We keep hearing the same thing from fertiliser and feed plants: they can't find people to throw sacks onto trucks any more. I want us to offer a truck-loading cell. Full pallets go in at one end, and two palletizing arms, one on each side of an open truck, lay the sacks in its bed. Plan on 20 cells a year. Works cost should stay under €250,000 a cell, without the truck's side of things.

The sacks are woven polypropylene, 810 x 490 x 130 mm, mostly 50 kg but up to 70. They come six to a layer in straight columns, all lying the same way. A pallet weighs up to 2 t and stands up to 2 m high. The truck is 2.5 m wide outside and 2.32 m inside. Its bed is 1.75 m above the hall floor and its sides reach 2.7 m. It stands on the site's transfer car, which is 3.54 m wide over its wheel frames and moves the truck along past the cell. We need 1,000 sacks an hour from the whole cell.

Halls give us 5.6 m of clear height, and the crane lifts 4 t, so nothing can arrive heavier than that in one piece. Supply is 400 V three-phase with about 30 kW running load, plus 6 bar air. It's dusty, and anything from -15 to 40 °C. If power or air fails, no sack may drop and no arm may sink. Customers will want to hang other tools on the arms later, so give them a standard ISO 9409 flange.

# The design

**Four sacks every 14 seconds**

1,000 sacks an hour is 500 per arm. One sack at a time leaves 7.2 s per cycle, and two waist swings take about 4 s of that before anything is gripped or lowered. Two sacks at a time give 14.4 s, so each arm carries a pair: 140 kg of sacks and a gripper estimated at 120 kg, 260 kg on the flange.

The longest swing, from pick point to truck, is about 73°. With the load far out, the inertia about axis 1 is roughly 4,100 kg m². The waist's rated 3,900 N m then makes the swing in 2 x √(1.27 rad x 4,100 / 3,900) = 2.3 s.

**Over a 2.7 m wall**

Over the truck's side the gripper hangs lowest when it returns with open jaws, 482 mm below the flange. The flange crosses the truck's side at 3,295 mm, so the tines clear it by 113 mm. The wrist pivot is then at 3,545 mm.

An arm on the floor has its shoulder at 820 mm and would have to reach 2,725 mm straight up. Its two links, 1,300 and 1,400 mm, span at most √(1.3² + 1.4² + 2 x 1.3 x 1.4 x cos 25°) = 2.636 m within the elbow's limits. It can't get there.

So each arm stands on a welded pedestal 2,120 mm high. With the arm upright and the forearm raised to its limit, the highest point is 5,027 mm, and a pedestal 600 mm taller would break the hall limit. Reach from axis 1 is 280 + 2,636 + 250 = 3,166 mm with the wrist pivot at shoulder height, and 3,095 mm at the height of that crossing. A place on the lane's centreline, 1 m along from the arm, lies 2,880 mm away.

**Keeping the motors off the elbow**

Sacks stay level, so four axes are enough. Two levelling rods and a triangular elbow link keep the flange facing down without a motor, where a six-axis arm would pay for two more drives.

A drive at the elbow would be the simplest way to move the forearm. Motor and reducer weigh 85 kg, though, and would add 85 x 9.81 x 1.3 = 1,080 N m to the shoulder. The forearm's drive therefore sits in the turret opposite the shoulder's, and works through a 500 mm crank and a rod. The rod pulls hardest with the elbow folded to 70°: 4,600 x cos 25° / (0.5 x cos 70°) = 24 kN. Its 80 x 50 x 5 tube sees about 22 MPa, and the bearings in its eyes are rated at 68 kN.

**What holds the arm up**

Axis 3 holds the payload and a 70 kg wrist at 1.4 m: 330 x 9.81 x 1.4 = 4,530 N m, about 4,600 with the links. Its motor gives 35 N m x 159 x 0.85 = 4,730. That is tight, and it settles the wrist housing's material. Each kilogram there costs 14 N m, and iron is 2.7 times as dense as aluminium, so the housing is cast in A356.

Axis 2 would hold about 8,000 N m leaning out at 85°, too much for the same drive. A bigger reducer would be one more type to buy. Instead, a spring balancer pulls between the elbow and a pin 235 mm above the shoulder. Its two nested springs give 65 N/mm, so 337 mm of compression is 21.9 kN. On a 234 mm lever that is 5,100 N m. The worst remainder comes near 55°: 6,580 - 14.1 kN x 0.212 m = 3,600 N m.

Every arm motor has a spring-applied brake. On axes 2 and 3 it holds 50 x 159 = 7,950 N m at the joint.

**Lifting a woven sack from below**

Suction cups leak on woven cloth, and squeezing a 70 kg sack from its sides relies on friction. Two combs of six 14 mm tines go under each sack instead. The pick table's rollers have the tines' pitch, 114.3 mm, which leaves 34.3 mm between rollers of 80 mm.

An air cylinder turns each comb through a toggle whose crank ends 5° past the straight line. A shut jaw stays shut without air. A padded plate presses on each sack during the swing.

**From pallet to pick point**

Each line has its own depalletizer. A lift raises the pallet, and a roller deck runs out under the top layer and draws it on. A pusher would shove sideways on a free-standing column. The two lift drives give 34 kN against (2,000 + 530) x 9.81 = 25 kN for pallet and platform.

Sacks roll off the deck onto a cross belt, then travel along a low belt and up a 21° incline to the pick table. Running the whole line at pick height would put the deck about 0.6 m higher. The deck's full 3,010 mm stroke takes 6.3 s at 480 mm/s, and a layer of six is due every 43 s.

**Forty arms a year**

That number repays patterns for sand casting but not permanent moulds. Base, turret, lower arm, crank, forearm and elbow link are ductile iron with 2° of draft on most drawn faces and 4 mm of stock on machined ones. Hollow links with bearing bosses come out of the sand in one piece.

Shafts are turned from 42CrMo4, and the levelling and drive rods are S355 tube with welded eyes. Pedestals, stands and housings are sawn S235 tube and cut or folded plate and sheet, which need no tooling. Reducers, motors, bearings, cylinders, rollers, belts and rack axes are bought. Axes 1 to 3 share one motor type, and axes 2 and 3 one reducer.

**Cables, building up and service**

Leads plug into the back of the base, hang in a loop through the pedestal's top, and rise through the hollow waist. The loop takes half a turn each way. Wrist leads run through both links, with slack at each pivot. A rotary union carries air and signals past axis 4.

Base and turret go on first, then lower arm and crank as one unit, forearm, wrist, rods, balancer and gripper. Two jack screws through the balancer's grease ports take the spring pull off its pins. The wrist's motor and reducer drop out downward as one cartridge.

**Against the brief**

- **Rate:** to be tested; the swings use 4.6 s of the 14.4 s.
- **Sacks of 70 kg:** not shown yet. Axis 3 has about 100 N m to spare on estimated masses, and 7 kg more at the wrist would use that up. Gripper, wrist and links must be weighed before release, and lightened if they come out heavier.
- **Truck height and reach:** met with the truck in the lane's middle, by 3,095 mm of reach against 2,880 and 113 mm over the sides.
- **Transfer car:** missed as laid out. The lane between the pedestals' feet is 4,004 mm, but the truck's centreline is drawn 250 mm toward one arm. That leaves 1,752 mm where the car needs 1,770. The rails must move toward the lane's middle.
- **Pallet of 2 t and 2 m:** lifting force and travel met, with the platform going from 660 to 3,030 mm; the bought carriages' rating for the overhung load is still to be confirmed.
- **Hall height:** met, 5,027 mm.
- **Crane:** met on estimate; the heaviest lift is an arm with pedestal and gripper, about 3.05 t.
- **Power:** 400 V met; 30 kW is open, since the arm motors alone are rated at 37 kW; the running load over a cycle must be added up, then tested. The cylinders are chosen for 6 bar air, but how much they use is still to be worked out. The arms' servo cabinets are still to be laid out.
- **-15 to 40 °C and dust:** to be tested.
- **Power or air failure:** met by brakes and toggles on paper; to be proved by a swing test.
- **Flange:** met, ISO 9409-1-160-6-M10.
- **Cost:** not costed, so the €250,000 stays open until parts and hours are priced, which must come before release. Sand castings, plain tube and sheet, and shared drives serve it.

Known weak spots:

- Sacks fall 1.06 m from deck to cross belt, which needs a trial with full sacks.
- The balancer's springs work up to an estimated 780 MPa and need a life test.
- The crank's offset neck comes close to yield if the drive gives its full peak at the elbow's limit. The first casting gets sectioned there and in the forearm's fork. A broken neck would drop the forearm with its load, and the lower arm and the turret's stop leave no room to thicken it. So the drive's torque must be capped near that limit, at the 7,950 N m that its brake holds.
- With the elbow fully folded the gripper can reach the turret, so the controller needs a keep-out zone.
- The pedestal's seat pads aren't machined after welding, so the base must be tried on them with feeler gauges and shimmed where it gaps before it is bolted down. The model still lacks both these shims and the cap on the elbow drive's torque.

design.py (build123d, millimetres) builds the pieces and their assembly, and ends with product, the parts list, where each made piece names the folder of its shop programs. Its other words: bodies: what moves as one, the first standing still; joins: how the copies of a body hold; joints: a tree, each at 0 in the pose drawn; stops: copies that meet at the end of a range; loops: pins that close a linkage; couples: gears, screws, belts and cables; springs: their two ends; cables: drawn only; order: each copy with the way it comes from, and how far; show: about six seconds of the product at work; stands: false if it is held, hung or bolted down; mounted: what a wall, door or bench holds; yearly: how many are made in a year; spec: the ratings, loads, sizes and flows of such a product; drives: what moves each axis; tools: tool points with their payload; tolerances: datums, sizes and fits that matter, by piece. Part 1 of 6:

FILE: design.py
"""Twin-arm sack truck-loading cell: two four-axis palletizing arms on pedestals, each with a twin fork gripper, its conveyors and its depalletizer."""
import functools
import math
from collections import defaultdict, namedtuple
from contextlib import contextmanager

from build123d import *


Holes = namedtuple("Holes", "plane points d depth tapped through head", defaults=(False, False, None))  # head: a counterbore, (d, depth)
Seat = namedtuple("Seat", "plane steps faced", defaults=(0,))  # a stepped bore, [(d, depth), ...], in a face that is milled this far across
X, Y, Z = Vector(1, 0, 0), Vector(0, 1, 0), Vector(0, 0, 1)
SIDES = (-1, 1)
ON_FLOOR = (Align.CENTER, Align.CENTER, Align.MIN)
HANGING = (Align.CENTER, Align.CENTER, Align.MAX)


def facing(way, x=0, y=0, z=0):
    """The plane through a point that looks along way."""
    return Plane((x, y, z), x_dir=Y if abs(way.X) > 0.9 else X - way * way.X, z_dir=way)


def polar(r, angle):
    return r * math.cos(math.radians(angle)), r * math.sin(math.radians(angle))


def circle_of(count, pcd, start=0):
    return [polar(pcd / 2, start + 360 * k / count) for k in range(count)]


def grid_of(across, along, x=0, y=0):
    return [(x + a * across / 2, y + b * along / 2) for a, b in ((1, 1), (-1, 1), (-1, -1), (1, -1))]


# ---------------------------------------------------------------- sizes: general
PITCH = {3: 0.5, 4: 0.7, 5: 0.8, 6: 1, 8: 1.25, 10: 1.5, 12: 1.75, 16: 2, 20: 2.5, 24: 3}
CAP_HEAD = {3: (5.5, 2.5), 4: (7, 3), 5: (8.5, 4), 6: (10, 5), 8: (13, 6), 10: (16, 8), 12: (18, 10), 16: (24, 14), 20: (30, 17)}  # ISO 4762: head, key
DRILL_POINT = 140
DRAFT = 2
STOCK = 4  # on the machined faces of castings
LEAD_IN = 1
EDGE_BREAK = 0.3  # x 45 degrees, dressed by hand on the cut edges that stay open to the hand
BEND_RADIUS = 1.25  # times the sheet's thickness
PLAY, SPIGOT_PLAY = 0.04, 0.12  # off the shaft, in sliding fits and in milled seats
DOWEL_FIT = 0.03  # holes are reamed this much under an m6 pin
GROOVE_W, GROOVE_DEPTH = 5, 3.1  # in a face, for an O-ring of 4: squeezed 22%, filled 81%
O_RING_ROOM, O_RING_W = 6.4, 5.4  # in a spigot, off its diameter: squeezed 20%, filled 73%

# ---------------------------------------------------------------- sizes: cell and pedestal
LINE_GAP = 5400
TABLE_D, TABLE_Z, TABLE_T, TABLE_HOLE = 2000, 2120, 30, 300
SEAT_PAD_L, SEAT_PAD_W, SEAT_PAD_T = 220, 80, 10  # four under the base, milled to one thickness and welded on while clamped to a flat jig
LEG, LEG_WALL, LEG_GAP = 200, 6, 1180
TIE, TIE_WALL, TIE_Z = 180, 5, 400
FOOT_T = 20
ARM_X = 120  # axis 1, ahead of the pedestal's middle

# ---------------------------------------------------------------- sizes: the arm's skeleton
SHOULDER = Vector(280, 0, 820)
LOWER_ARM, FOREARM, CRANK = 1300, 1400, 500
WRIST_OUT, WRIST_DOWN = 250, 250
REAR_PIN = Vector(-420, -362, 180)  # lower levelling rod, from shoulder and elbow; it passes outside the motor cover
FRONT_PIN = Vector(330, -150, 260)  # upper levelling rod, from elbow and wrist pivot
BALANCER_PIN = Vector(0, 335, 235)  # from the shoulder
ELBOW = SHOULDER + Z * LOWER_ARM
WRIST = ELBOW + X * FOREARM
FLANGE = WRIST + Vector(WRIST_OUT, 0, -WRIST_DOWN)
SHOULDER_SWING, CRANK_SWING = (-45, 85), (-20, 120)
ELBOW_SWING = (-65, 70)  # axis 3 less axis 2
OVERRUN = 1  # from the end of a swing to its buffer


def swung(angle):
    """The side view of a link on axis 2 or 3 that has turned so far; it looks toward -y."""
    return Plane(Pos(SHOULDER) * Rot(0, angle, 0) * Plane.XZ.location)


# ---------------------------------------------------------------- sizes: pivots
TAPER_BORE, TAPER_OD, TAPER_T, TAPER_CUP, TAPER_CONE = 55, 100, 22.75, 18, 21  # bearing 30211
TAPER_FIT = 0.04  # interference of the pressed bearing rings
CONE_PLAY = 0.02  # the inner rings slide on, and the locknut clamps them against spacers that are ground to the preload
JOURNAL, SEAL_W, CUP_DEPTH, HUB_BORE, SPACER_BORE = 70, 10, 36, 88, 56
CONE_DEPTH = CUP_DEPTH - TAPER_T  # the back of the inner ring, below the hub's face
SHAFT_FLANGE_D, SHAFT_FLANGE_T, SHAFT_SCREWS = 130, 12, circle_of(6, 104)
LOCKNUT_D, LOCKNUT_T, COLLAR_T = 75, 11, 16  # DIN 981 KM11
PIN_D, PIN_COLLAR, PIN_THREAD, PIN_HEX, PIN_HEAD = 35, 45, 24, 36, 12
PIN_FACE, PIN_PILOT, PIN_DEPTH = 30, 14, 44  # eye's middle to the link's face; pilot and tip below that face
FORK_GAP, FORK_NEAR, FORK_FAR = 28, 66, 80
UNIT_OD, UNIT_W, CIRCLIP_D, CIRCLIP_T = 65, 35, 68, 2.5  # sealed double-row unit and DIN 472 ring
EYE_D, EYE_W, EYE_NECK, EYE_REACH = 90, 50, 56, 80
ROD_D, ROD_WALL = 45, 4
ROOT_GAP, EYE_SPIGOT, EYE_SPIGOT_PLAY = 3, 20, 0.3  # a spigot centres each tube and backs its butt weld
SUPPORT_BORE, SUPPORT_OD, SUPPORT_W, SUPPORT_Y = 80, 140, 40, -122  # the bearing between lower arm and crank, by which both reducers carry the arm
STUB_D, STUB_FIT, STUB_HEAD_D, STUB_HEAD_T = 100, 0.09, 110, 5  # its journal, shrunk into the crank
DRIVE_ROD_W, DRIVE_ROD_WALL, DRIVE_EYE_NECK = 80, 5, 88


def bearing_seats(x, near, far, faced):
    """Both seats of a pair of taper roller bearings in a hub along y."""
    return [Seat(facing(way, x, y), [(TAPER_OD - TAPER_FIT, CUP_DEPTH)], faced) for way, y in ((-Y, near), (Y, far))]


def pin_seat(eye, way, wall, faced):
    """Pilot bore and thread for the pin of the eye at that point; the pin's head lies toward way."""
    plane = facing(way, *(eye - way * PIN_FACE))
    return Seat(plane, [(PIN_D, PIN_PILOT + 2)], faced), Holes(plane, [(0, 0)], PIN_THREAD, wall, True, True)


def fork_seat(x):
    """The same through a fork: collar bore, the spacer's spot face, pilot bore and thread."""
    plane = facing(-Y, x, -FORK_NEAR)
    steps = [(PIN_COLLAR, FORK_NEAR + PIN_FACE), (PIN_D, FORK_NEAR + PIN_FACE + PIN_PILOT + 2)]
    return Seat(plane, steps, 80), Holes(plane, [(0, 0)], PIN_THREAD, FORK_NEAR + FORK_FAR, True, True)


# ---------------------------------------------------------------- sizes: drives
Motor = namedtuple("Motor", "square length pilot pcd screw screw_length shaft reach key groove socket")
BIG_MOTOR = Motor(180, 260, 114.3, 200, 12, 35, 32, 80, (10, 8, 25), 133, 40)
SMALL_MOTOR = Motor(130, 215, 110, 145, 8, 30, 22, 58, (6, 6, 25), 121, 23)
MOTOR_FLANGE_T, GEAR_SEAT, SOCKET_Z, SOCKET_OUT = 16, 30, 175, 15
MODULE, PINION_TEETH, WHEEL_TEETH, WHEEL_W, WHEEL_BORE, WHEEL_Z, BACKLASH = 2.5, 24, 104, 25, 96, 232, 0.15
WAIST_RATIO, ARM_RATIO, WRIST_RATIO = 36, 159, 81
WAIST_MOTOR_X = -MODULE * (PINION_TEETH + WHEEL_TEETH) / 2
WAIST_OUTPUT_D, WAIST_CASE_D, WAIST_FLANGE_D = 290, 400, 470
WAIST_OUTPUT_Z, WAIST_FLANGE_Z, WAIST_FLANGE_T, WAIST_TOP = 85, 170, 30, 205
WAIST_OUTPUT_SCREWS, WAIST_CASE_SCREWS, WHEEL_SCREWS = circle_of(12, 230, 15), circle_of(16, 436), circle_of(6, 120)
ARM_OUTPUT_D, ARM_CASE_D, ARM_FLANGE_D = 240, 280, 335
ARM_OUTPUT_Y, ARM_FLANGE_Y, ARM_FLANGE_T, ARM_BACK_Y = 170, 255, 30, 300
ARM_OUTPUT_SCREWS, ARM_CASE_SCREWS = circle_of(12, 184, 15), circle_of(16, 310)
WRIST_OUTPUT_D, WRIST_CASE_D, WRIST_FLANGE_D = 144, 186, 222
WRIST_OUTPUT_Z, WRIST_FLANGE_Z, WRIST_FLANGE_T, WRIST_TOP = -228, -182, 18, -150
WRIST_OUTPUT_SCREWS, WRIST_CASE_SCREWS = circle_of(8, 124, 22.5), circle_of(12, 205, 15)
SLEEVE_D, SLEEVE_BORE, SLEEVE_FLANGE_D, SLEEVE_FLANGE_T, SLEEVE_SEAL_D, SLEEVE_SCREWS = 75, 60, 108, 6, 95, circle_of(3, 93)
SLEEVE_RING_Z = 18
PLUG = 12  # grease ports
Buffer = namedtuple("Buffer", "d h stud reach")
BUFFER, FLAT_BUFFER = Buffer(80, 80, 12, 18), Buffer(50, 20, 10, 14)
ZERO_PIN = 8  # a gauge pin through two reamed holes gives an axis its zero
CLAMP_STUD, CLAMP_OUT = 8, 35  # cable clamps: thread, and the ring's middle above the wall

# ---------------------------------------------------------------- sizes: base
BASE_FRONT, BASE_REAR, BASE_HALF, BASE_NOSE, BASE_T, BASE_WALL = 360, -750, 360, 230, 80, 16
BOX_FRONT, BOX_H = -390, 240
COLLAR_FOOT, COLLAR_TOP, COLLAR_Z, WELL_R, WELL_FLOOR = 315, 262, 162, 243, 50
BASE_BOLTS = Holes(facing(Z, z=BASE_T), [(x, s * y) for s in SIDES for x, y in ((300, 200), (200, 300), (-200, 305), (-300, 305))], 22, BASE_T, False, True, (36, 26))
BASE_DOWELS = Holes(facing(-Z), [(-250, s * 305) for s in SIDES], 16, 24)
BASE_SEAT = Seat(facing(Z, z=WAIST_OUTPUT_Z + 5), [(WAIST_OUTPUT_D, 5)], 330)
BASE_UNDERSIDE = Seat(facing(-Z, z=WELL_FLOOR), [(SLEEVE_D, 38)], 276)
BASE_SCREWS = Holes(facing(Z, z=WAIST_OUTPUT_Z), WAIST_OUTPUT_SCREWS, 17.5, WAIST_OUTPUT_Z - WELL_FLOOR, False, True)
BASE_SLEEVE_TAPS = Holes(BASE_UNDERSIDE.plane, SLEEVE_SCREWS, 6, 13, True)
BASE_EARTH_TAP = Holes(BASE_UNDERSIDE.plane, [(0, 75)], 6, 13, True)
# Axis 1's stop: the turret's lug tips a dog over until it lies on a flank of its cradle, 2 degrees past either end
DOG_AT, DOG_R, DOG_Z, DOG_L, DOG_W, DOG_T, DOG_LEAN, CRADLE_TOP = 75, 280, 112, 135, 30, 15, 43, 192
CRADLE = Plane(Rot(0, 0, DOG_AT) * Pos(DOG_R, 0, DOG_Z) * Rot(0, -DRAFT, 0) * Plane.YZ.location)
DOG_SHOULDER, DOG_TAP = DOG_T + 1, Holes(CRADLE, [(0, 0)], 10, 19, True)
WAIST_ZERO = (-225, 170)
BASE_ZERO = Holes(facing(Z, z=CRADLE_TOP), [WAIST_ZERO], ZERO_PIN, 20)
PANEL, PANEL_W, PANEL_H, PANEL_T = facing(-X, BASE_REAR + 14, 0, 130), 420, 150, 5  # connector plate
PANEL_TAPS = Holes(PANEL, grid_of(PANEL_W - 20, PANEL_H - 20), 6, 13, True)

# ---------------------------------------------------------------- sizes: turret
SKIRT_R, FLOOR_Z, FLOOR_TOP, FLOOR_REAR, FLOOR_HALF, PAD_Z = 260, 272, 306, -280, 290, 312
CHEEK_R, CHEEK_IN, CHEEK_OUT, CHEEK_WALL = 262, 210, 296, 22
COVER_D, COVER_Y, SEAT_Y = 370, 335, 305
APRON_Z = 540  # top of the wall that ties the cheeks
APRON_INSIDE = [(304, FLOOR_TOP + 44, 43), (408, 494, 27)]  # that wall's inner face follows the draft of its outer one, so that it is even
APRON_FEED, APRON_FEED_R = Vector(440, -CHEEK_OUT, 522), 26  # a rib in the near cheek's pocket, through which that wall's heavy edge is fed
ARM_ZERO = Vector(110, 0, 195)  # from the shoulder
TURRET_SEAT = Seat(facing(-Z, z=WAIST_FLANGE_Z), [(WAIST_CASE_D, 38)], 2 * SKIRT_R + 4)
TURRET_TAPS = Holes(TURRET_SEAT.plane, WAIST_CASE_SCREWS, 12, 24, True)
TURRET_SEAL_SEAT = Seat(facing(Z, z=PAD_Z), [(SLEEVE_SEAL_D, SEAL_W)])
TURRET_MOTOR_SEAT = Seat(facing(Z, WAIST_MOTOR_X, 0, PAD_Z), [(BIG_MOTOR.pilot, 36)])
TURRET_MOTOR_TAPS = Holes(TURRET_MOTOR_SEAT.plane, circle_of(4, BIG_MOTOR.pcd, 45), 12, 22, True)
TURRET_PORT = Holes(facing(Z, z=PAD_Z), [(0, s * 75) for s in SIDES], PLUG, 34, True, True)
CHEEK_SEATS = [Seat(facing(Y * s, SHOULDER.X, s * SEAT_Y, SHOULDER.Z), [(ARM_FLANGE_D + 2, SEAT_Y - ARM_FLANGE_Y), (ARM_CASE_D, 83)], 392) for s in SIDES]
CHEEK_TAPS = [Holes(seat.plane.offset(ARM_FLANGE_Y - SEAT_Y), ARM_CASE_SCREWS, 12, 31, True, True) for seat in CHEEK_SEATS]
HORN_PIN = pin_seat(SHOULDER + REAR_PIN, -Y, 82, 80)
LUG_PIN = pin_seat(SHOULDER + BALANCER_PIN, Y, 95, 80)
FLOOR_TOOLING = Holes(facing(Z, z=FLOOR_TOP + 4), [(x, s * y) for s in SIDES for x, y in ((-250, 140), (-250, 265), (-215, 205))], 8.5, 46, False, True)  # for the fixture's screws
CHEEK_TOOLING = [Holes(facing(Y * s, y=s * CHEEK_OUT), [(x, -s * z) for x, z in ((130, 360), (290, 360), (80, 680), (450, 640), (100, 946), (460, 946))], 6.6, CHEEK_WALL, False, True) for s in SIDES]  # likewise
BUFFER_TAPS = Holes(facing(Z, 460, 0, APRON_Z), [(0, y) for y in (-40, 100)], BUFFER.stud, BUFFER.reach + 4, True)
STOP_LUG, STOP_LUG_W, STOP_LUG_H, STOP_LUG_T = Vector(-75, -266, 230), 94, 60, 40  # a steel block on a boss of the skirt
STOP_LUG_TAPS = Holes(facing(-Y, *STOP_LUG), [(side * 18, 0) for side in SIDES], 16, 24, True)
STOP_LUG_HOLES = Holes(facing(Z, z=STOP_LUG_T), STOP_LUG_TAPS.points, 17, STOP_LUG_T, False, True)
TURRET_ZEROS = [Holes(FLOOR_TOOLING.plane, [WAIST_ZERO], ZERO_PIN, FLOOR_TOOLING.depth, False, True),
                Holes(facing(Y, *(SHOULDER + ARM_ZERO)).offset(CHEEK_OUT), [(0, 0)], ZERO_PIN, CHEEK_WALL, False, True)]


def buffer_tap(plane, buffer=FLAT_BUFFER):
    return Holes(plane, [(0, 0)], buffer.stud, buffer.reach + 2, True)


LEANING_BACK, CRANK_LOW, CRANK_HIGH = swung(SHOULDER_SWING[0] - OVERRUN), swung(CRANK_SWING[0] - OVERRUN), swung(CRANK_SWING[1] + OVERRUN)
BACK_STOP, CRANK_STOP = Vector(-33, 318, 128), Vector(-236, -84, 50)  # the buffers' seats in the first two of these views
STOP_TAPS = [buffer_tap(Plane(view.from_local_coords(at), x_dir=Y, z_dir=way)) for view, at, way in ((LEANING_BACK, BACK_STOP, LEANING_BACK.x_dir), (CRANK_LOW, CRANK_STOP, CRANK_LOW.y_dir))]
TURRET_CLAMP = Holes(facing(Z, 84, 115, 449), [(0, 0)], CLAMP_STUD, 18, True)
CHEEK_CLAMPS = [Holes(facing(Y * s, 70, s * CHEEK_OUT, 560), [(0, 0)], CLAMP_STUD, CHEEK_WALL, True, True) for s in SIDES]

# ---------------------------------------------------------------- sizes: links
LOWER_ARM_ROWS = [(0, -110, 150, 156), (150, -46, 198, 161), (320, -15, 220, 165), (630, -10, 205, 166), (900, -28, 168, 164), (1120, -58, 122, 160), (1300, -80, 80, 154)]  # z, back, front, half width
LOWER_ARM_WALL, FOOT_R, FOOT_NEAR, HEAD_R, HEAD_Y, HEAD_GAP, HEAD_SLOT = 13, 154, -95, 92, 166, 114, 300
CRANK_ROOM, SUPPORT_BOSS_R = 196, 92
FOOT_WALL, FOOT_TAPER = 22, 7  # inside, the foot's wall grows toward the flange that feeds it
ARM_SEATS = [Seat(facing(Y * s, y=s * (ARM_OUTPUT_Y + 5)), [(ARM_OUTPUT_D, 5)], 300) for s in SIDES]  # crank, lower arm
ARM_TAPS = [Holes(seat.plane.offset(-5), ARM_OUTPUT_SCREWS, 16, 40, True, True) for seat in ARM_SEATS]
SUPPORT_SEAT = Seat(facing(-Y, y=SUPPORT_Y), [(SUPPORT_OD + PLAY, SUPPORT_W + 2)], 2 * SUPPORT_BOSS_R + 4)  # G7: the outer ring floats in it
LOWER_ARM_ZERO = Holes(facing(Y, *ARM_ZERO).offset(163), [(0, 0)], ZERO_PIN, LOWER_ARM_WALL + 2, False, True)
# Pads on the lower arm's back (x, z): the crank's fork meets the lower one's buffer, the forearm's tail the upper one's
ELBOW_PADS, ELBOW_PAD_Y, ELBOW_PAD_W = [(-27, 473), (-70, 844)], (EYE_W + BUFFER.d) / 2 + 2, 110
ELBOW_TAPS = [buffer_tap(Plane(Pos(x, 0, z) * Rot(0, 0, -DRAFT) * facing(-X, y=ELBOW_PAD_Y).location), BUFFER) for x, z in ELBOW_PADS]
HEAD_SEATS = [Seat(facing(Y * s, 0, s * HEAD_Y, LOWER_ARM), [(JOURNAL, HEAD_Y - HEAD_GAP + 2)], 142) for s in SIDES]
HEAD_TAPS = Holes(HEAD_SEATS[1].plane, SHAFT_SCREWS, 12, 24, True)
LOWER_ARM_CLAMP = Holes(facing(-X, -12, 115, 300), [(0, 0)], CLAMP_STUD, LOWER_ARM_WALL + 3, True, True)
FORK_POCKET, FORK_POCKET_DEPTH = [(3, 1024, 20), (94, 1024, 20), (55, 1180, 20), (-15, 1180, 20)], 24  # inside each cheek; it follows the edges, so that both ribs are even
GROMMET_X, GROMMET_D, FORK_FLOOR_T = 45, 100, 18
FOREARM_ROWS = [(-500, -42, 50, 56), (-400, -40, 140, 60), (-270, -42, 245, 70), (-130, -48, 318, 78), (20, -40, 322, 80), (200, 25, 292, 80),
                (420, 58, 256, 76), (830, 12, 196, 68), (1165, -36, 132, 60), (FOREARM, -62, 66, 54)]  # x, underside, top, half width
FOREARM_WALL, ELBOW_HUB_R, ELBOW_HUB_Y, NOSE_R, NOSE_Y = 10, 88, 108, 78, 64
FOREARM_WINDOWS = [(-150, 165, 150, 100, 0), (535, 146, 240, 70, -8), (1175, 46, 110, 60, -10)]  # x, z, length, height, slope
FOREARM_TOOLING = [Holes(facing(Y * s, x, s * (half + 1), (low + high) / 2 + up), [(0, 0)], 6.6, FOREARM_WALL + 2, False, True)
                   for s in SIDES for x, low, high, half in (FOREARM_ROWS[k] for k in (2, 5, 7)) for up in (-40, 40)]  # for the fixture's screws
FOREARM_CLAMPS = [Holes(facing(Y, *at), [(0, 0)], CLAMP_STUD, FOREARM_WALL + 2, True, True) for at in ((-262, 71, 178), (1265, 58, 28))]
ELBOW_SEATS = bearing_seats(0, -ELBOW_HUB_Y, ELBOW_HUB_Y, 2 * ELBOW_HUB_R)
NOSE_SEATS = bearing_seats(FOREARM, -NOSE_Y, NOSE_Y, 2 * NOSE_R)
TAIL_PIN = fork_seat(-CRANK)
CRANK_HUB_R, CRANK_HUB_IN, CRANK_SLOT = 140, -130, -285
CRANK_NECK_X, CRANK_NECK_Y, CRANK_GUSSET_X = -220, -108, -100  # the inner corner of the offset neck, and where its gusset runs out on the hub
CRANK_PAD = facing(Z, 0, -152, CRANK_HUB_R - STOCK)  # for the level by which axis 3 is zeroed
CRANK_SEAT = ARM_SEATS[0]._replace(steps=[*ARM_SEATS[0].steps, (STUB_HEAD_D + 1, 5.5 + STUB_HEAD_T), (STUB_D, ARM_OUTPUT_Y + 7 + CRANK_HUB_IN)])
HEEL_X, HEEL_R = 192, 40  # the heel's buffer ends the forearm's way down
HEEL_TAP = buffer_tap(facing(-Z, HEEL_X + 14, -154))
LINK_IN, LINK_OUT, LINK_HUB_R, LINK_WALL, LINK_RIM = -180, -290, 72, 11, 42
LINK_RIM_T = 19  # the rim feeds the web from the three bosses as the iron freezes
LINK_SEATS = bearing_seats(0, LINK_OUT, LINK_IN, 2 * LINK_HUB_R + 2)
LINK_REAR_PIN = pin_seat(REAR_PIN, -Y, 82, 80)
LINK_FRONT_PIN = pin_seat(FRONT_PIN, Y, 50, 80)
LINK_FACET = -274
LINK_TOOLING = Holes(facing(-Y, y=LINK_FACET), [(x, z) for x in (-185, -35, 115) for z in (110, 215)], 6.6, LINK_WALL, False, True)  # for the fixture's screws
DRUM_R, DRUM_TOP, DRUM_BOTTOM, WRIST_GAP, WRIST_CHEEK, WRIST_Y, ADAPTER_PILOT = 128, 30, -135, 70, 100, 120, 180
WRIST_SEATS = [Seat(facing(Y * s, y=s * WRIST_Y), [(JOURNAL, WRIST_Y - WRIST_GAP + 2)], 142) for s in SIDES]
WRIST_TAPS = Holes(WRIST_SEATS[1].plane, SHAFT_SCREWS, 12, WRIST_Y - WRIST_GAP, True, True)
WRIST_PIN = pin_seat(FRONT_PIN, -Y, 50, 80)
WRIST_TOOLING = Holes(facing(-Y, y=-WRIST_CHEEK - 4), [(130, 85), (245, 175), (230, 85), (330, 85)], 6.6, WRIST_CHEEK + 4 - WRIST_GAP, False, True)  # for the fixture's screws
DRUM_SEAT = Seat(facing(-Z, WRIST_OUT, 0, DRUM_BOTTOM), [(ADAPTER_PILOT, 38)], 2 * DRUM_R + 4)
DRUM_TAPS = Holes(DRUM_SEAT.plane, WRIST_CASE_SCREWS, 8, 18, True)
DRUM_CLAMP = Holes(facing(Y, WRIST_OUT, WRIST_Y - 1, -70), [(0, 0)], CLAMP_STUD, 18, True)
WRIST_MOTOR_Z = DRUM_BOTTOM + 10

# ---------------------------------------------------------------- sizes: turned pieces
COVER_T, COVER_SPIGOT = COVER_Y - ARM_FLANGE_Y - ARM_FLANGE_T, SEAT_Y + 2 - ARM_FLANGE_Y - ARM_FLANGE_T
COVER_WALL, ADAPTER_WALL = 33, 24  # the motors' screws end blind in them, clear of the grease
COVER_HOLES = Holes(facing(Z, z=COVER_T), ARM_CASE_SCREWS, 13.5, COVER_T, False, True, (20, 12))
COVER_TAPS = Holes(COVER_HOLES.plane, circle_of(4, BIG_MOTOR.pcd, 45), 12, 22, True)
COVER_PORTS = Holes(COVER_HOLES.plane, circle_of(2, 240, 90), PLUG, COVER_WALL, True, True)
ADAPTER_H = WRIST_MOTOR_Z - WRIST_FLANGE_Z
ADAPTER_HOLES = Holes(facing(Z, z=DRUM_BOTTOM - WRIST_FLANGE_Z), WRIST_CASE_SCREWS, 9, DRUM_BOTTOM - WRIST_FLANGE_Z, False, True)
ADAPTER_TAPS = Holes(facing(Z, z=ADAPTER_H), circle_of(4, SMALL_MOTOR.pcd, 45), 8, 16, True)
ADAPTER_D = WRIST_FLANGE_D + 4
ADAPTER_PORTS = [Holes(facing(X * s, s * ADAPTER_D / 2, 0, 40), [(0, 0)], 8, 12, True) for s in SIDES]  # grease in and out
ADAPTER_WAYS = [Holes(port.plane, port.points, 6, (ADAPTER_D - SMALL_MOTOR.pilot) / 2, False, True) for port in ADAPTER_PORTS]
ADAPTER_STAY_TAP = Holes(facing(Y, 0, ADAPTER_D / 2, 40), [(0, 0)], 6, 13, True)
ADAPTER_ZERO = Holes(facing(-Y, 0, -ADAPTER_D / 2, 20), [(0, 0)], ZERO_PIN, 10)
TOOL_D, TOOL_T, TOOL_PILOT, TOOL_PCD = 200, 26, 100, 160  # ISO 9409-1-160-6-M10
TOOL_TAPS = Holes(facing(-Z), circle_of(6, TOOL_PCD), 10, 18, True)
TOOL_DOWEL = Holes(facing(-Z), [polar(TOOL_PCD / 2, 30)], 10, 13)
TOOL_ZERO = Holes(facing(-Y, 0, -TOOL_D / 2, TOOL_T / 2), [(0, 0)], ZERO_PIN, 10)  # a two-pin gauge ties it to the adapter's
TOOL_HOLES = Holes(facing(-Z), WRIST_OUTPUT_SCREWS, 11, WRIST_DOWN + WRIST_OUTPUT_Z, False, True, (17, 11))
WHEEL_HOLES = Holes(facing(Z, z=WHEEL_W), WHEEL_SCREWS, 9, WHEEL_W, False, True)
SLEEVE_HOLES = Holes(facing(-Z, z=-SLEEVE_FLANGE_T), SLEEVE_SCREWS, 6.6, SLEEVE_FLANGE_T, False, True)
SHAFT_HOLES = Holes(facing(Z, z=SHAFT_FLANGE_T), SHAFT_SCREWS, 13.5, SHAFT_FLANGE_T, False, True)
SHAFT_SPIGOT, SHAFT_THREAD = 50, 20
ELBOW_NUT_Y, WRIST_NUT_Y = LINK_OUT + CONE_DEPTH - COLLAR_T, -WRIST_Y - 2
TRUNNION_T, TRUNNION_L = 18, BALANCER_PIN.Y - PIN_FACE - HEAD_Y - SHAFT_FLANGE_T
TRUNNION_HOLES = Holes(facing(-Z), SHAFT_SCREWS, 13.5, TRUNNION_T, False, True)
CAN_D, CAN_WALL, CAN_L, CAP_T, CAP_SPIGOT = 180, 5, 700, 14, 10  # cold-drawn cylinder tube
CAN_BORE = CAN_D - 2 * CAN_WALL
CAP_PILOT, LID_T, LID_SPIGOT, LID_SCREW_Z, LID_SCREWS = CAN_BORE - 0.3, 4, 26, 16, [Vector(p) for p in circle_of(8, 2)]  # the head is screwed in
CAN_HOLES = [Holes(facing(way, z=CAN_L - LID_SCREW_Z).offset(CAN_D / 2), [(0, 0)], 10.5, CAN_WALL, False, True) for way in LID_SCREWS]
LID_TAPS = [Holes(facing(way, z=-LID_SCREW_Z).offset(CAP_PILOT / 2), [(0, 0)], 10, 22, True) for way in LID_SCREWS]
LID_PORTS = Holes(facing(Z, z=LID_T), circle_of(2, 124, 22.5), PLUG, LID_T + LID_SPIGOT, True, True)  # for grease, and for the jack screws that take the springs' pull off the pins
WEAR_RING_BORE, WEAR_RING_W = CAN_BORE - 3, 10
PISTON_ROD_D, PISTON_T, PISTON_DROP, BUSH_D, BUSH_L = 35, 20, 150, 39, 26
PISTON_ROD_GROUND = PISTON_ROD_D - 0.08  # f7 once it is hard-chromed
PISTON_ROD_L = LOWER_ARM - BALANCER_PIN.Z - EYE_REACH - PISTON_DROP
PISTON_ROD_TAP = Holes(facing(Z, z=PISTON_ROD_L), [(0, 0)], 16, 34, True)
PISTON_VENTS = Holes(facing(Z, z=PISTON_T - CAP_SPIGOT), circle_of(4, 60), 10, PISTON_T + CAP_SPIGOT, False, True)  # the can's air passes from side to side
Coil = namedtuple("Coil", "d wire turns")
OUTER_COIL, INNER_COIL, SPRING_FREE = Coil(160, 20, 14.5), Coil(116, 15, 20), 725  # nested, ends ground, shot-peened, in grease: 65 N/mm, 6.6 to 22 kN
SPRING_FITTED = EYE_REACH + LID_T + CAN_L - CAP_SPIGOT - PISTON_DROP

# ---------------------------------------------------------------- sizes: connector plate and brake board
SOCKETS, SOCKET_CUT, SOCKET_SCREWS = [(-115, 28), (-115, -28)], (112, 35), (130, 32)  # heavy-duty size 24B
BUTTONS, KEY_SWITCH, BUTTON_D = grid_of(34, 36, 0, 20), (0, -38), 16
BOARD_AT, BOARD_W, BOARD_H, BOARD_T, STANDOFF = (115, 0), 110, 80, 1.6, 10
BOARD_HOLES = grid_of(BOARD_W - 10, BOARD_H - 10)
BOARD_INLET, BOARD_KEY, BOARD_PLUGS, BOARD_PLUG_Y = (-44, -16), (-44, 6), (-24, -4, 16, 36), 26
SOCKET_TAPS = Holes(facing(Z, z=PANEL_T), [p for at in SOCKETS for p in grid_of(*SOCKET_SCREWS, *at)], 4, PANEL_T, True, True)
STANDOFF_TAPS = Holes(facing(Z, z=PANEL_T), grid_of(BOARD_W - 10, BOARD_H - 10, *BOARD_AT), 3, PANEL_T, True, True)
TABLE_TAPS = Holes(facing(Z, ARM_X, 0, TABLE_T), [p for p in BASE_BOLTS.points if p[1] > 0], 20, TABLE_T, True, True)
TABLE_DOWEL = Holes(TABLE_TAPS.plane, BASE_DOWELS.points[1:], BASE_DOWELS.d - DOWEL_FIT, TABLE_T, False, True)
FOOT_LIP, ANCHOR_D, ANCHORS = 135, 26, [(205, 115), (115, 205)]  # beside the ties, where a hammer drill stands upright

# ---------------------------------------------------------------- sizes: twin gripper, from the top of its beam
CHAIN_PITCH = 9.525  # ISO 606 06B
UNION_H, UNION_D, UNION_RING = 45, 240, 30  # rotary union between tool flange and beam
TINE_PITCH, TINES, TINE_D, TINE_TOP, TINE_KNEE, TINE_FINGER, TINE_BEND, TINE_R, TINE_END = 12 * CHAIN_PITCH, 6, 14, 155, 300, 145, 80, 30, 2  # the pitch is the pick rollers'
CLAMSHELL_X = (TINES + 1) * TINE_PITCH / 2
BEAM_L, BEAM_W, BEAM_T = 1280, 220, 20
RAIL, RAIL_L, RAIL_X, RAIL_SCREWS = 40, 770, 215, 160
PILLOW_H, PILLOW_BOLTS, PILLOW_FOOT = 36.5, 105, 15  # UCP205
JAW_PIVOT = Vector(0, -265, -BEAM_T - RAIL - PILLOW_H)
JAW_OPEN = 42  # it shuts through 44 degrees, and the tines then stand 500 apart at the sack's foot
JAW_SHAFT_D, JAW_SHAFT_L, JAW_ARM_X, JAW_ARM_T, JAW_HUB_D, CROSS_PIN = 25, 530, 245, 15, 50, 8
JAW_PLATE_L, JAW_PLATE_W, JAW_PLATE_T, JAW_PLATE_TOP = 630, 125, 4, 120
JAW_TUBE = 30  # inside the plate; it takes the tines' twist to the arms
LEVER_R, LEVER_OPEN, LEVER_PIN, LEVER_BUSH, LEVER_BOSS = 75, 18, 12, 14, 13
LEVER_TIP = JAW_PIVOT + Vector(0, *polar(LEVER_R, 90 - LEVER_OPEN))
# The cylinder pulls crank and link 5 degrees past their straight line, so a shut jaw holds its sack (250 N m in a swing) without air
TOGGLE_X, TOGGLE_BAR_W, TOGGLE_BAR_H, TOGGLE_SLOT, TOGGLE_SCREWS = -45, 32, 30, 16, (-75, -30, 30, 75)
TOGGLE_CRANK, TOGGLE_LINK, TOGGLE_ARM, TOGGLE_SPLAY = 72, 98, 115, 50
TOGGLE_LINK_T = (TOGGLE_BAR_W - TOGGLE_SLOT) / 2
TOGGLE_PIVOT = Vector(0, -128, -BEAM_T - TOGGLE_BAR_H / 2)
TOGGLE_SPAN = LEVER_TIP - TOGGLE_PIVOT
TOGGLE_OPEN = math.degrees(math.atan2(TOGGLE_SPAN.Z, TOGGLE_SPAN.Y) - math.acos((TOGGLE_CRANK ** 2 + TOGGLE_SPAN.length ** 2 - TOGGLE_LINK ** 2) / (2 * TOGGLE_CRANK * TOGGLE_SPAN.length)))
KNEE = TOGGLE_PIVOT + Vector(0, *polar(TOGGLE_CRANK, TOGGLE_OPEN))
ROD_END = TOGGLE_PIVOT + Vector(0, *polar(TOGGLE_ARM, TOGGLE_OPEN - TOGGLE_SPLAY))
BRIDGE_W, BRIDGE_T, CLEVIS_T, CLEVIS_GAP, CLEVIS_W, CLEVIS_H = 46, 10, 4, 84, 34, 51
TRUNNION = Vector(0, BRIDGE_W / 2 - RAIL_L / 2, CLEVIS_H + BRIDGE_T - BEAM_T)
JAW_REACH, JAW_STROKE = (ROD_END - TRUNNION).length, 125
PRESS_BODY, PRESS_YOKE, PRESS_STROKE, PRESS_SCREWS = 140, 14, 100, grid_of(30, 96)
PRESS_L, PRESS_W, PRESS_T = 440, 340, 4
PRESS_BORE, PRESS_PAD_T, PRESS_PAD_HOLE = 40, 10, 16  # with its rubber pad it keeps a sack of 70 kg from sliding at 1.2 g
BRACKET_T, BRACKET_FLANGE, BRACKET_DROP, BRACKET_FROM, BRACKET_TO = 3, 30, 130, -480, 100
MANIFOLD_AT, MANIFOLD_SCREWS = Vector(-BRACKET_T, -300, -BEAM_T - 45), [(-100, 0), (100, 0)]
BEAM_SEAT = Seat(facing(Z), [(TOOL_PILOT, 6)])
CLAMSHELL_SCREWS = grid_of(2 * RAIL_X, RAIL_SCREWS) + [(TOGGLE_X, y) for y in TOGGLE_SCREWS]
BEAM_HOLES = Holes(facing(Z), TOOL_TAPS.points + [(x + s * CLAMSHELL_X, y) for s in SIDES for x, y in CLAMSHELL_SCREWS], 11, BEAM_T, False, True)
BEAM_PRESS_HOLES = Holes(facing(Z), [(x + s * CLAMSHELL_X, y) for s in SIDES for x, y in PRESS_SCREWS], 9, BEAM_T, False, True)
BEAM_DOWEL = Holes(facing(Z), [(x, -y) for x, y in TOOL_DOWEL.points], TOOL_DOWEL.d - DOWEL_FIT, BEAM_T, False, True)
BEAM_TAPS = Holes(facing(Z), [(-20, s * 85) for s in SIDES], 6, BEAM_T, True, True)
RAIL_TAPS = Holes(facing(Z), [(0, s * y) for s in SIDES for y in (RAIL_SCREWS / 2, JAW_PIVOT.Y + PILLOW_BOLTS / 2, JAW_PIVOT.Y - PILLOW_BOLTS / 2, TRUNNION.Y)], 10, RAIL, True, True)
ARM_PIN_TURN, LEVER_PIN_DEPTH = -15, 63  # the lever's pin lies square to the arms' pins and across the link's push, where the shaft's bending is least
JAW_SHAFT_HOLES = Holes(facing(X, JAW_SHAFT_D / 2), [(0, s * JAW_ARM_X) for s in SIDES], CROSS_PIN, JAW_SHAFT_D, False, True)
JAW_SHAFT_LEVER_HOLE = Holes(facing(Y, 0, JAW_SHAFT_D / 2, TOGGLE_X), [(0, 0)], CROSS_PIN, JAW_SHAFT_D, False, True)
HUB_HOLE = Holes(facing(-Vector(polar(1, ARM_PIN_TURN))).offset(JAW_HUB_D / 2), [(0, 0)], CROSS_PIN, JAW_HUB_D + 1, False, True)
LEVER_HUB_HOLE = Holes(facing(-Vector(polar(1, ARM_PIN_TURN + 90))).offset(JAW_HUB_D / 2), [(0, 0)], CROSS_PIN, LEVER_PIN_DEPTH, False, True)

# ---------------------------------------------------------------- sizes: conveyors, from the pedestal's middle
CONVEYOR_Y, CONVEYOR_HALF, BELT_W, BELT_T, DRUM_D = -170, 473, 700, 3, 113
CHANNEL_H, CHANNEL_T, CHANNEL_TOP, CHANNEL_FOOT, CHANNEL_RISE, CHANNEL_PAST = 110, 3, 22, 50, 60, 32  # rise and past: beyond a drum's axis
BED_T, BED_SHORT, BED_OVERHANG = 3, 75, 120
TAKE_UP_T, TAKE_UP_W, TAKE_UP_AT, TAKE_UP_SCREW = 10, 36, -33, 110  # lugs for the jack screws, from the tail drum
TAKE_UP = {"incline": 20, "low": 80, "cross": 30}  # the tail drum's way out from the slack belt: over 1% of each span
AXLE_FLATS, TORQUE_PLATE_T = 20, 15  # a drum motor's axle lies with its flats in two forked plates
RETURN_D, RETURN_HALF, HANGER_T, HANGER_H = 50, 425, 6, 52  # rollers under the low belt's lower run
WASHERS = {8: (8.4, 16, 1.6), 12: (13, 24, 2.5)}  # ISO 7089
SENSOR_D, SENSOR_L, SENSOR_TAB_T, SENSOR_TAB_H, SENSOR_Z = 18, 55, 4, 50, 32
PICK_X, PICK_L, PICK_Z, ROLLER_D, ROLLERS, ROLLER_DROP = 2845, 1800, 2420, 80, 16, 36
SPROCKET_D, SPROCKET_W, CHAIN_T, CHAIN_YS = 47, 7, 8, (443, 459)  # 18 teeth; a loop of 42 links from each roller to the next
DRIVE_CHAIN_SPAN, DRIVE_CHAIN_SLOPE, CHAIN_TAKE_UP = 33 * CHAIN_PITCH, -40, 12  # 84 links
ROLLER_XS = [TINE_PITCH * (k - (ROLLERS - 1) / 2) for k in range(ROLLERS)]
HEAD_ROLLER = Vector(PICK_X + ROLLER_XS[0], 0, PICK_Z)
PICK_MOTOR = HEAD_ROLLER + Plane.XZ.from_local_coords(polar(DRIVE_CHAIN_SPAN, DRIVE_CHAIN_SLOPE))
END_STOP_X, END_STOP_W, END_STOP_T, END_STOP_FOOT, END_STOP_TOP = 2042, 400, 8, 2270, 2540  # between the first two rollers; the sacks close up against it
MOTOR_PLATE_W, MOTOR_PLATE_H, MOTOR_PLATE_T = 240, 390, 10
INCLINE_HEAD, INCLINE, INCLINE_SPAN = Vector(3812, 0, 2395), 21, 1620
LOW_HEAD, LOW_SPAN, LOW_MODULES = Vector(5470, 0, 1785), 7106, 3
GUIDE_Y, GUIDE_H, GUIDE_T, GUIDE_L, GUIDE_FLARE, GUIDE_POSTS = 290, 90, 6, 1380, (190, 60), (330, 1260)
POST, POST_WALL, PAD_T, STAND_TIE_Z, INCLINE_TIE_Z, UPPER_TIE_Z = 50, 2.5, 6, 170, 40, 1570
PAD_LIP, PAD_ANCHOR = 30, 78  # the anchor stands outside the leg, clear of the ties
PICK_LEGS, INCLINE_LEGS, LOW_LEGS = (PICK_X - 7 * TINE_PITCH, PICK_X + 7 * TINE_PITCH), (3870, 4530, 5190), (5490, 7550, 10490, 12550)
BOX_AT, BOX_SIZE = Vector(3895, -473, 230), (260, 130, 390)  # the yellow terminal box
INVERTER_SIZE = (150, 480, 170)  # the finned grey case behind it


def incline_underside(x):
    return INCLINE_HEAD.Z - (x - INCLINE_HEAD.X) * math.tan(math.radians(INCLINE)) - (CHANNEL_H - CHANNEL_RISE) / math.cos(math.radians(INCLINE))


# ---------------------------------------------------------------- sizes: depalletizer, from its front face
HOUSE_X, HOUSE_OFFSET, HOUSE_HALF, HOUSE_H, HOUSE_L, FRAME, FRAME_WALL, SKIN_T = 10700, 1780, 1200, 2950, 3450, 100, 3, 1.5
HEAD_RAIL_WALL = 6
HOUSE_POSTS, SILL_Z, CHUTE_SILL_Z = (50, 2380, 3220), 1817, 1980
CABINET_X, CABINET = -190, (300, 800, 1000)  # on the floor before the front wall
CROSS_X, CROSS_W, CROSS_HALF, CROSS_SPAN, CROSS_HEAD = 1000, 1400, 790, 2550, 1400
Guide = namedtuple("Guide", "size length carriage screw rows shim")  # a bought rack axis
DECK_AXIS, LIFT_AXIS = Guide(60, HOUSE_L, 400, 12, (360, 290), 3), Guide(120, HOUSE_H - 140, 400, 16, (350, 280), 3)  # shims are picked to suit the weldments
TRACK_Z, TRACK_STOP, DECK_X, DECK_L, DECK_BAR_H, DECK_BAR_T = 3090, 20, 1150, 2250, 130, 10
DECK_TRAVEL = (TRACK_STOP - DECK_X, DECK_AXIS.length - TRACK_STOP - DECK_AXIS.carriage - DECK_X)  # run out, the nose roller stands over the platform's far edge
DECK_HALF = HOUSE_HALF - 0.75 * DECK_AXIS.size - DECK_AXIS.shim - DECK_BAR_T
DECK_ROLLERS, DECK_ROLLER_D, DECK_PITCH, DECK_FIRST = 12, 50, 156, 480
DECK_ZONES = {0: (), 3: (2, 1, 4), 7: (6, 5, 8), 11: (10, 9)}  # each motor roller, and the rollers that it turns by belts
PULLEY_D, PULLEY_L, DECK_BELT_T, DECK_BELT_W = 43, 32, 3, 10
DRIVER_AT, DRIVER_SIZE = (560, 114), (240, 44, 70)  # the motor rollers' driver box, outside the deck's bar
LAYER_EYE_X, LAYER_EYE_AIM = 3080, 45  # it finds the top of the stack
AXLES_OF = {"pick": (CONVEYOR_HALF - CHANNEL_T, 15, 8), "drum": (CONVEYOR_HALF - CHANNEL_T, 25, 12), "cross": (CROSS_HALF - CHANNEL_T, 25, 12),
            "return": (RETURN_HALF, 15, 8), "deck": (DECK_HALF, 15, 8)}  # half length, d, thread
BRACE_Z, OUTRIGGER_L = 650, 880
PLATFORM_X, PLATFORM_L, PLATFORM_W, PLATFORM_Z, PLATFORM_T, CHEEK_T, LIFT_Z = 3550, 1700, 1800, 900, 5, 12, 260
LIFT_TRAVEL = (TRACK_STOP - LIFT_Z, LIFT_AXIS.length - TRACK_STOP - LIFT_AXIS.carriage - LIFT_Z)  # at the top the bare platform still passes under the deck

# ---------------------------------------------------------------- sizes: what the cell works on
SACK, SACK_ON_BELT = (810, 490, 130), 9370
GRIP_Z, SWING_Z, DROP_Z = 2895, 3295, 2300  # of the flange, above the floor
SWING_ABOUT = {1: Vector(1190, 540), -1: Vector(530, -440)}  # a quarter turn about this point takes the sacks to the truck, to the left or right
CAR_AT = Vector(165, -250, 220)  # the transfer car that moves the truck on; its wheels, drive and rails are left out
CAR_FROM, CAR_TO, CAR_W, RAMP_L, BOLLARD_Y, BOLLARD_FIRST, BOLLARD_PITCH = -7300, 12150, 3300, 1200, 1500, -7010, 2920
BOGIE_L, BOGIE_W, BOGIES = 2600, 120, (-3900, 7600)
TRUCK_W, BED_FROM, BED_TO, BED_Z, BED_TOP, WHEEL_D, AXLES = 2500, -100, 12150, 1530, 2480, 1200, (-1500, 400, 7950, 9300)
SACK_FALL = CAR_AT.Z + BED_Z - PICK_Z - ROLLER_D / 2  # from the rollers to the truck's bed

# ---------------------------------------------------------------- sizes: cutting list of hollow sections (w, h, wall, length, mitres)
TUBES = {
    "drive rod": (DRIVE_ROD_W, EYE_W, DRIVE_ROD_WALL, LOWER_ARM - 2 * (EYE_REACH + ROOT_GAP)),
    "jaw tube": (JAW_TUBE, JAW_TUBE, 2, JAW_PLATE_L - 20),
    "pedestal leg": (LEG, LEG, LEG_WALL, TABLE_Z - SEAT_PAD_T - TABLE_T - FOOT_T),
    "pedestal tie": (TIE - 30, TIE, TIE_WALL, LEG_GAP - LEG),
    "pedestal joist": (100, 150, TIE_WALL, LEG_GAP - TIE + 30),
    "pick leg": (POST, POST, POST_WALL, PICK_Z + ROLLER_DROP - CHANNEL_H - PAD_T),
    "low leg": (POST, POST, POST_WALL, LOW_HEAD.Z + CHANNEL_RISE - CHANNEL_H - PAD_T),
    **{f"{name} incline leg": (POST, POST, POST_WALL, incline_underside(x) - PAD_T, -INCLINE) for name, x in zip(("long", "middle", "short"), INCLINE_LEGS)},
    "cross tie": (POST, POST, POST_WALL, 2 * (CONVEYOR_HALF - POST)),
    "pick tie": (POST, POST, POST_WALL, PICK_LEGS[1] - PICK_LEGS[0] - POST),
    "incline tie": (POST, POST, POST_WALL, INCLINE_LEGS[1] - INCLINE_LEGS[0] - POST),
    "end tie": (POST, POST, POST_WALL, LOW_LEGS[1] - LOW_LEGS[0] - POST),
    "middle tie": (POST, POST, POST_WALL, LOW_LEGS[2] - LOW_LEGS[1] - POST),
    "bed bearer": (POST, POST, POST_WALL, 2 * (CONVEYOR_HALF - CHANNEL_T)),
    "cross bed bearer": (POST, 80, FRAME_WALL, 2 * (CROSS_HALF - CHANNEL_T)),
    "housing post": (FRAME, FRAME, FRAME_WALL, HOUSE_H - FRAME - PAD_T),
    "lift post": (FRAME, FRAME, 2 * FRAME_WALL, HOUSE_H - FRAME - PAD_T),
    "housing head rail": (FRAME, FRAME, HEAD_RAIL_WALL, HOUSE_POSTS[2] + FRAME / 2),
    "housing side rail": (FRAME, FRAME, FRAME_WALL, HOUSE_POSTS[1] - HOUSE_POSTS[0] - FRAME),
    "housing short rail": (FRAME, FRAME, FRAME_WALL, HOUSE_POSTS[2] - HOUSE_POSTS[1] - FRAME),
    "housing cross rail": (FRAME, FRAME, FRAME_WALL, 2 * HOUSE_HALF - FRAME),
    "platform beam": (FRAME, FRAME, 5, 2 * (HOUSE_HALF - 0.75 * LIFT_AXIS.size - LIFT_AXIS.shim - CHEEK_T)),
    "platform riser": (FRAME - 20, FRAME - 20, FRAME_WALL, 310),
    "platform bearer": (FRAME, POST, 4, PLATFORM_L - 2 * POST),
    "platform rim": (POST, POST, POST_WALL, PLATFORM_L),
    "outrigger": (POST, POST, POST_WALL, OUTRIGGER_L),
    "outrigger brace": (POST, POST, POST_WALL, (BRACE_Z - PAD_T - POST) * math.sqrt(2), 45, -45),
    "deck tie": (70, 30, FRAME_WALL, 2 * DECK_HALF),
}


# ---------------------------------------------------------------- features
def outline(circles):
    """The face that a band encloses which runs anticlockwise round circles (u, v, r); a negative r is a hollow corner."""
    touches = []
    for (u, v, r), (p, q, s) in zip(circles, circles[1:] + circles[:1]):
        out = math.degrees(math.atan2(q - v, p - u) - math.acos((r - s) / math.hypot(p - u, q - v)))
        touches.append((Vector(u, v) + Vector(polar(r, out)), Vector(p, q) + Vector(polar(s, out))))
    with BuildSketch() as sketch:
        with BuildLine():
            for (start, end), (onward, _) in zip(touches, touches[1:] + touches[:1]):
                Line(start, end)
                TangentArc(end, onward, tangent=end - start)
        make_face()
    return sketch.sketch


def corners(u0, u1, v0, v1, r):
    return [(u0 + r, v0 + r, r), (u1 - r, v0 + r, r), (u1 - r, v1 - r, r), (u0 + r, v1 - r, r)]


def inset(circles, by):
    return [(u, v, r - by) for u, v, r in circles]


def drafted(plane, circles, up, down=0, edge=0, draft=DRAFT):
    """An outline, or one circle, drawn up and down from its parting plane with draft and rounded edges."""
    halves = []
    for height in filter(None, (up, down)):
        with BuildPart() as half:
            if len(circles) == 1:
                u, v, r = circles[0]
                with Locations((u, v)):
                    Cone(r, r - height * math.tan(math.radians(draft)), height, align=ON_FLOOR)
            else:
                extrude(outline(circles), height, dir=Z, taper=draft)
            if edge:
                fillet(half.faces().sort_by(Axis.Z)[-1].edges(), edge)
        halves.append(half.part)
    with BuildPart() as body:
        with Locations(plane):
            add(halves[0] if up else halves[0].mirror(Plane.XY))
            if up and down:
                add(halves[1].mirror(Plane.XY))
    return body.part


def prism(plane, circles, start, end):
    """An outline, or one circle, between two distances from a plane."""
    with BuildPart() as body:
        with BuildSketch(plane.offset(start)):
            if len(circles) == 1:
                with Locations(circles[0][:2]):
                    Circle(circles[0][2])
            else:
                add(outline(circles))
        extrude(amount=end - start)
    return body.part


def block(x0, x1, y0, y1, z0, z1):
    return Solid.make_box(x1 - x0, y1 - y0, z1 - z0, Plane((x0, y0, z0)))


def turned(profile):
    """A solid of revolution about z, from its section in (diameter, z)."""
    with BuildPart() as body:
        with BuildSketch(Plane.XZ):
            Polygon(*[(d / 2, z) for d, z in profile], align=None)
        revolve(axis=Axis.Z)
    return body.part


def broken(profile):
    """A section (d, z) or (d, z, chamfer), with the chamfers drawn in."""
    points = []
    for before, here, after in zip(profile[-1:] + profile[:-1], profile, profile[1:] + profile[:1]):
        corner = Vector(here[0] / 2, here[1])
        cuts = [corner + (Vector(p[0] / 2, p[1]) - corner).normalized() * here[2] for p in (before, after)] if len(here) > 2 else [corner]
        points += [(round(2 * p.X, 4), round(p.Y, 4)) for p in cuts]
    return points


def ring(bore, d, z0, z1, edge=0):
    section = [(bore, z0), (d, z0), (d, z1), (bore, z1)]
    return broken([(*p, edge) if edge and p[0] else p for p in section])


def evenly(rows, count=25):
    """Rows at even steps, on smooth curves through the given ones."""
    rates = [[(b - a) / (end[0] - start[0]) for a, b in zip(start, end)] for start, end in zip(rows, rows[1:])]
    slopes = [rates[0], *([2 * p * q / (p + q) if p * q > 0 else 0 for p, q in zip(a, b)] for a, b in zip(rates, rates[1:])), rates[-1]]
    for step in range(count):
        at = rows[0][0] + (rows[-1][0] - rows[0][0]) * step / (count - 1)
        k = max(i for i in range(len(rates)) if rows[i][0] <= at)
        span = rows[k + 1][0] - rows[k][0]
        t = (at - rows[k][0]) / span
        yield [(1 - t) ** 2 * ((1 + 2 * t) * a + t * span * p) + t * t * ((3 - 2 * t) * b + (t - 1) * span * q) for a, b, p, q in zip(rows[k], rows[k + 1], slopes[k], slopes[k + 1])]


def flowing(plane, rows, radius, wall=0):
    """A link lofted through rounded sections (place, low, high, half width), which lean in from the parting on both sides."""
    with BuildPart() as body:
        for at, low, high, half in evenly(rows):
            low, high, half = low + wall, high - wall, half - wall
            lean = half * math.tan(math.radians(DRAFT + 0.5))
            with BuildSketch(plane.offset(at)) as section:
                Polygon((low, 0), (low + lean, -half), (high - lean, -half), (high, 0), (high - lean, half), (low + lean, half), align=None)
                fillet([v for v in section.vertices() if abs(v.Y) > 1], radius - wall)
        loft()
    return body.part


def drill(*patterns):
    """Drills, taps and counterbores patterns of holes in the part that is being built."""
    for holes in patterns:
        d, depth = holes.d, holes.depth
        section = [(0, 1), (holes.head[0], 1), (holes.head[0], -holes.head[1]), (d, -holes.head[1])] if holes.head else [(0, 1), (d, 1)]
        if holes.through:
            section += [(d, -depth - 1), (0, -depth - 1)]
        else:
            section += [(d, -depth)]
            if holes.tapped:
                d, depth = d - PITCH[d], depth + 3 * PITCH[d]
                section += [(d, -holes.depth), (d, -depth)]
            section += [(0, -depth - d / 2 / math.tan(math.radians(DRILL_POINT / 2)))]
        tool = turned(section)
        with Locations(holes.plane), Locations(*holes.points):
            add(tool, mode=Mode.SUBTRACT)


def bore(*seats):
    """Faces and bores seats, with a lead-in, in the part that is being built."""
    for seat in seats:
        mouth = seat.steps[0][0] + 2 * LEAD_IN
        section = [(0, STOCK + 1), (seat.faced, STOCK + 1), (seat.faced, 0), (mouth, 0)] if seat.faced else [(0, 0), (mouth, 0)]
        top = LEAD_IN
        for d, depth in seat.steps:
            section += [(d, -top), (d, -depth)]
            top = depth
        tool = turned(section + [(0, -top)])
        with Locations(seat.plane):
            add(tool, mode=Mode.SUBTRACT)


def face_groove(plane, d):
    """Cuts an O-ring's groove of that mean diameter in the part that is being built."""
    tool = turned(ring(d - GROOVE_W, d + GROOVE_W, -GROOVE_DEPTH, 0))
    with Locations(plane):
        add(tool, mode=Mode.SUBTRACT)


# ---------------------------------------------------------------- the arm's castings
SIDE = Plane.XZ  # the links' parting plane; it looks toward -y
FOOT_OUTLINE = [(BASE_REAR + 30, 30 - BASE_HALF, 30), (BASE_FRONT - BASE_NOSE, BASE_NOSE - BASE_HALF, BASE_NOSE),
                (BASE_FRONT - BASE_NOSE, BASE_HALF - BASE_NOSE, BASE_NOSE), (BASE_REAR + 30, BASE_HALF - 30, 30)]


@functools.cache
def base_skin():
    with BuildPart() as skin:
        add(drafted(Plane.XY.offset(-STOCK), FOOT_OUTLINE, BOX_H + STOCK, edge=10))
        add(prism(SIDE, [(BOX_FRONT + 16, BASE_T + 16, 16), (BASE_FRONT + 50, BASE_T + 16, 16), (BASE_FRONT + 50, BOX_H + 50, 16), (BOX_FRONT + 6, BOX_H + 50, 16)], -400, 400), mode=Mode.SUBTRACT)
        add(turned([(0, BASE_T - 1), (2 * COLLAR_FOOT, BASE_T - 1), (2 * COLLAR_TOP, COLLAR_Z), (0, COLLAR_Z)]))
        add(turned(broken([(320, BASE_T + 20), (322, BASE_T - 2, 4), (2 * WELL_R, BASE_T - 2, 6), (2 * WELL_R + 8, COLLAR_Z + 1), (0, COLLAR_Z + 1), (0, BASE_T + 20)])), mode=Mode.SUBTRACT)
        with Locations(BASE_SEAT.plane.offset(STOCK)):
            Cylinder(170, 20, align=ON_FLOOR, mode=Mode.SUBTRACT)
        floor = Plane.XY.offset(BASE_T - 2)
        add(drafted(floor, [(*WAIST_ZERO, 18)], CRADLE_TOP - floor.origin.Z))
        add(drafted(floor.rotated((0, 0, DOG_AT)), corners(DOG_R - 20, DOG_R + 24, -118, 118, 8), CRADLE_TOP - floor.origin.Z))
        add(prism(CRADLE, [(0, 0, DOG_W / 2), *((*polar(DOG_L, 90 + side * DOG_LEAN), DOG_W / 2) for side in SIDES)], 0, 50), mode=Mode.SUBTRACT)
    return skin.part


@functools.cache
def base_core():
    """The ribbed underside, the connector box and its window"""
    roof = BASE_T - BASE_WALL
    with BuildPart() as core:
        add(prism(Plane.XY, inset(FOOT_OUTLINE, BASE_WALL + 2), -10, roof))
        add(prism(Plane.XY, corners(BASE_REAR + 22, BOX_FRONT - 20, 22 - BASE_HALF, BASE_HALF - 22, 15), 0, BOX_H - 13))
        add(turned([(2 * WELL_R + 36, 0), (2 * COLLAR_FOOT - 30, 0), (2 * COLLAR_FOOT - 30, roof + 6), (2 * WELL_R + 52, COLLAR_Z - 42), (2 * WELL_R + 36, COLLAR_Z - 42)]))
        add(turned([(0, WELL_FLOOR - STOCK), (270, WELL_FLOOR - STOCK), (300, WELL_FLOOR + 4), (2 * WELL_R + 38, WELL_FLOOR + 4), (2 * WELL_R + 38, COLLAR_Z), (0, COLLAR_Z)]), mode=Mode.SUBTRACT)
        with Locations(*[Rot(0, 0, angle) * Pos(160, 0, 8) for angle in (0, 45, 90, 130, -45, -90, -130)]):
            Box(260, BASE_WALL, 130, align=(Align.MIN, Align.CENTER, Align.MIN), mode=Mode.SUBTRACT)
        add(prism(CRADLE, [(0, 0, 40)], -30, 40), mode=Mode.SUBTRACT)
        for first, second in zip(BASE_BOLTS.points[::2], BASE_BOLTS.points[1::2]):
            add(prism(Plane.XY, [(*first, 28), (*second, 28)], -11, BASE_T), mode=Mode.SUBTRACT)
        add(prism(PANEL, corners(-PANEL_W / 2 - 15, PANEL_W / 2 + 15, -PANEL_H / 2 - 12, PANEL_H / 2 + 12, 15), -22, 10), mode=Mode.SUBTRACT)
        add(prism(PANEL, corners(20 - PANEL_W / 2, PANEL_W / 2 - 20, 20 - PANEL_H / 2, PANEL_H / 2 - 20, 12), -40, 5))
        add(prism(PANEL, corners(-PANEL_W / 2 - 5, PANEL_W / 2 + 5, -PANEL_H / 2 - 5, PANEL_H / 2 + 5, 10), 0, 40))
        add(prism(Plane.XY, [(0, 0, SLEEVE_D / 2 - STOCK)], 0, BASE_T + 16))
    return core.part


def make_base():
    with BuildPart() as base:
        add(base_skin())
        add(base_core(), mode=Mode.SUBTRACT)
        split(bisect_by=Plane.XY)
        bore(BASE_SEAT, BASE_UNDERSIDE)
        face_groove(BASE_SCREWS.plane, BIG_MOTOR.groove)
        drill(BASE_BOLTS, BASE_DOWELS, BASE_SCREWS, BASE_SLEEVE_TAPS, BASE_EARTH_TAP, PANEL_TAPS, DOG_TAP, BASE_ZERO)
    return base.part


DOG_HOLE = Holes(facing(Z, z=DOG_T), [(0, 0)], 13, DOG_T, False, True)  # wide, so that the cradle takes the blow and not the screw


def stop_dog_flat():
    with BuildSketch() as flat, Locations((0, DOG_L / 2)):
        SlotCenterToCenter(DOG_L, DOG_W - 0.2, rotation=90)
    return flat.face()


def make_stop_lug():
    with BuildPart() as lug:
        Box(STOP_LUG_W, STOP_LUG_H, STOP_LUG_T, align=ON_FLOOR)
        drill(STOP_LUG_HOLES)
    return lug.part


def make_stop_dog():
    return plate(stop_dog_flat(), DOG_T, DOG_HOLE)


HORN, LUG = SHOULDER + REAR_PIN, SHOULDER + BALANCER_PIN
CHEEK_OUTLINE = [(55, FLOOR_Z + 45, 42), (300, FLOOR_Z + 62, 59), (SHOULDER.X + 150, 600, 90), (SHOULDER.X, SHOULDER.Z, CHEEK_R)]
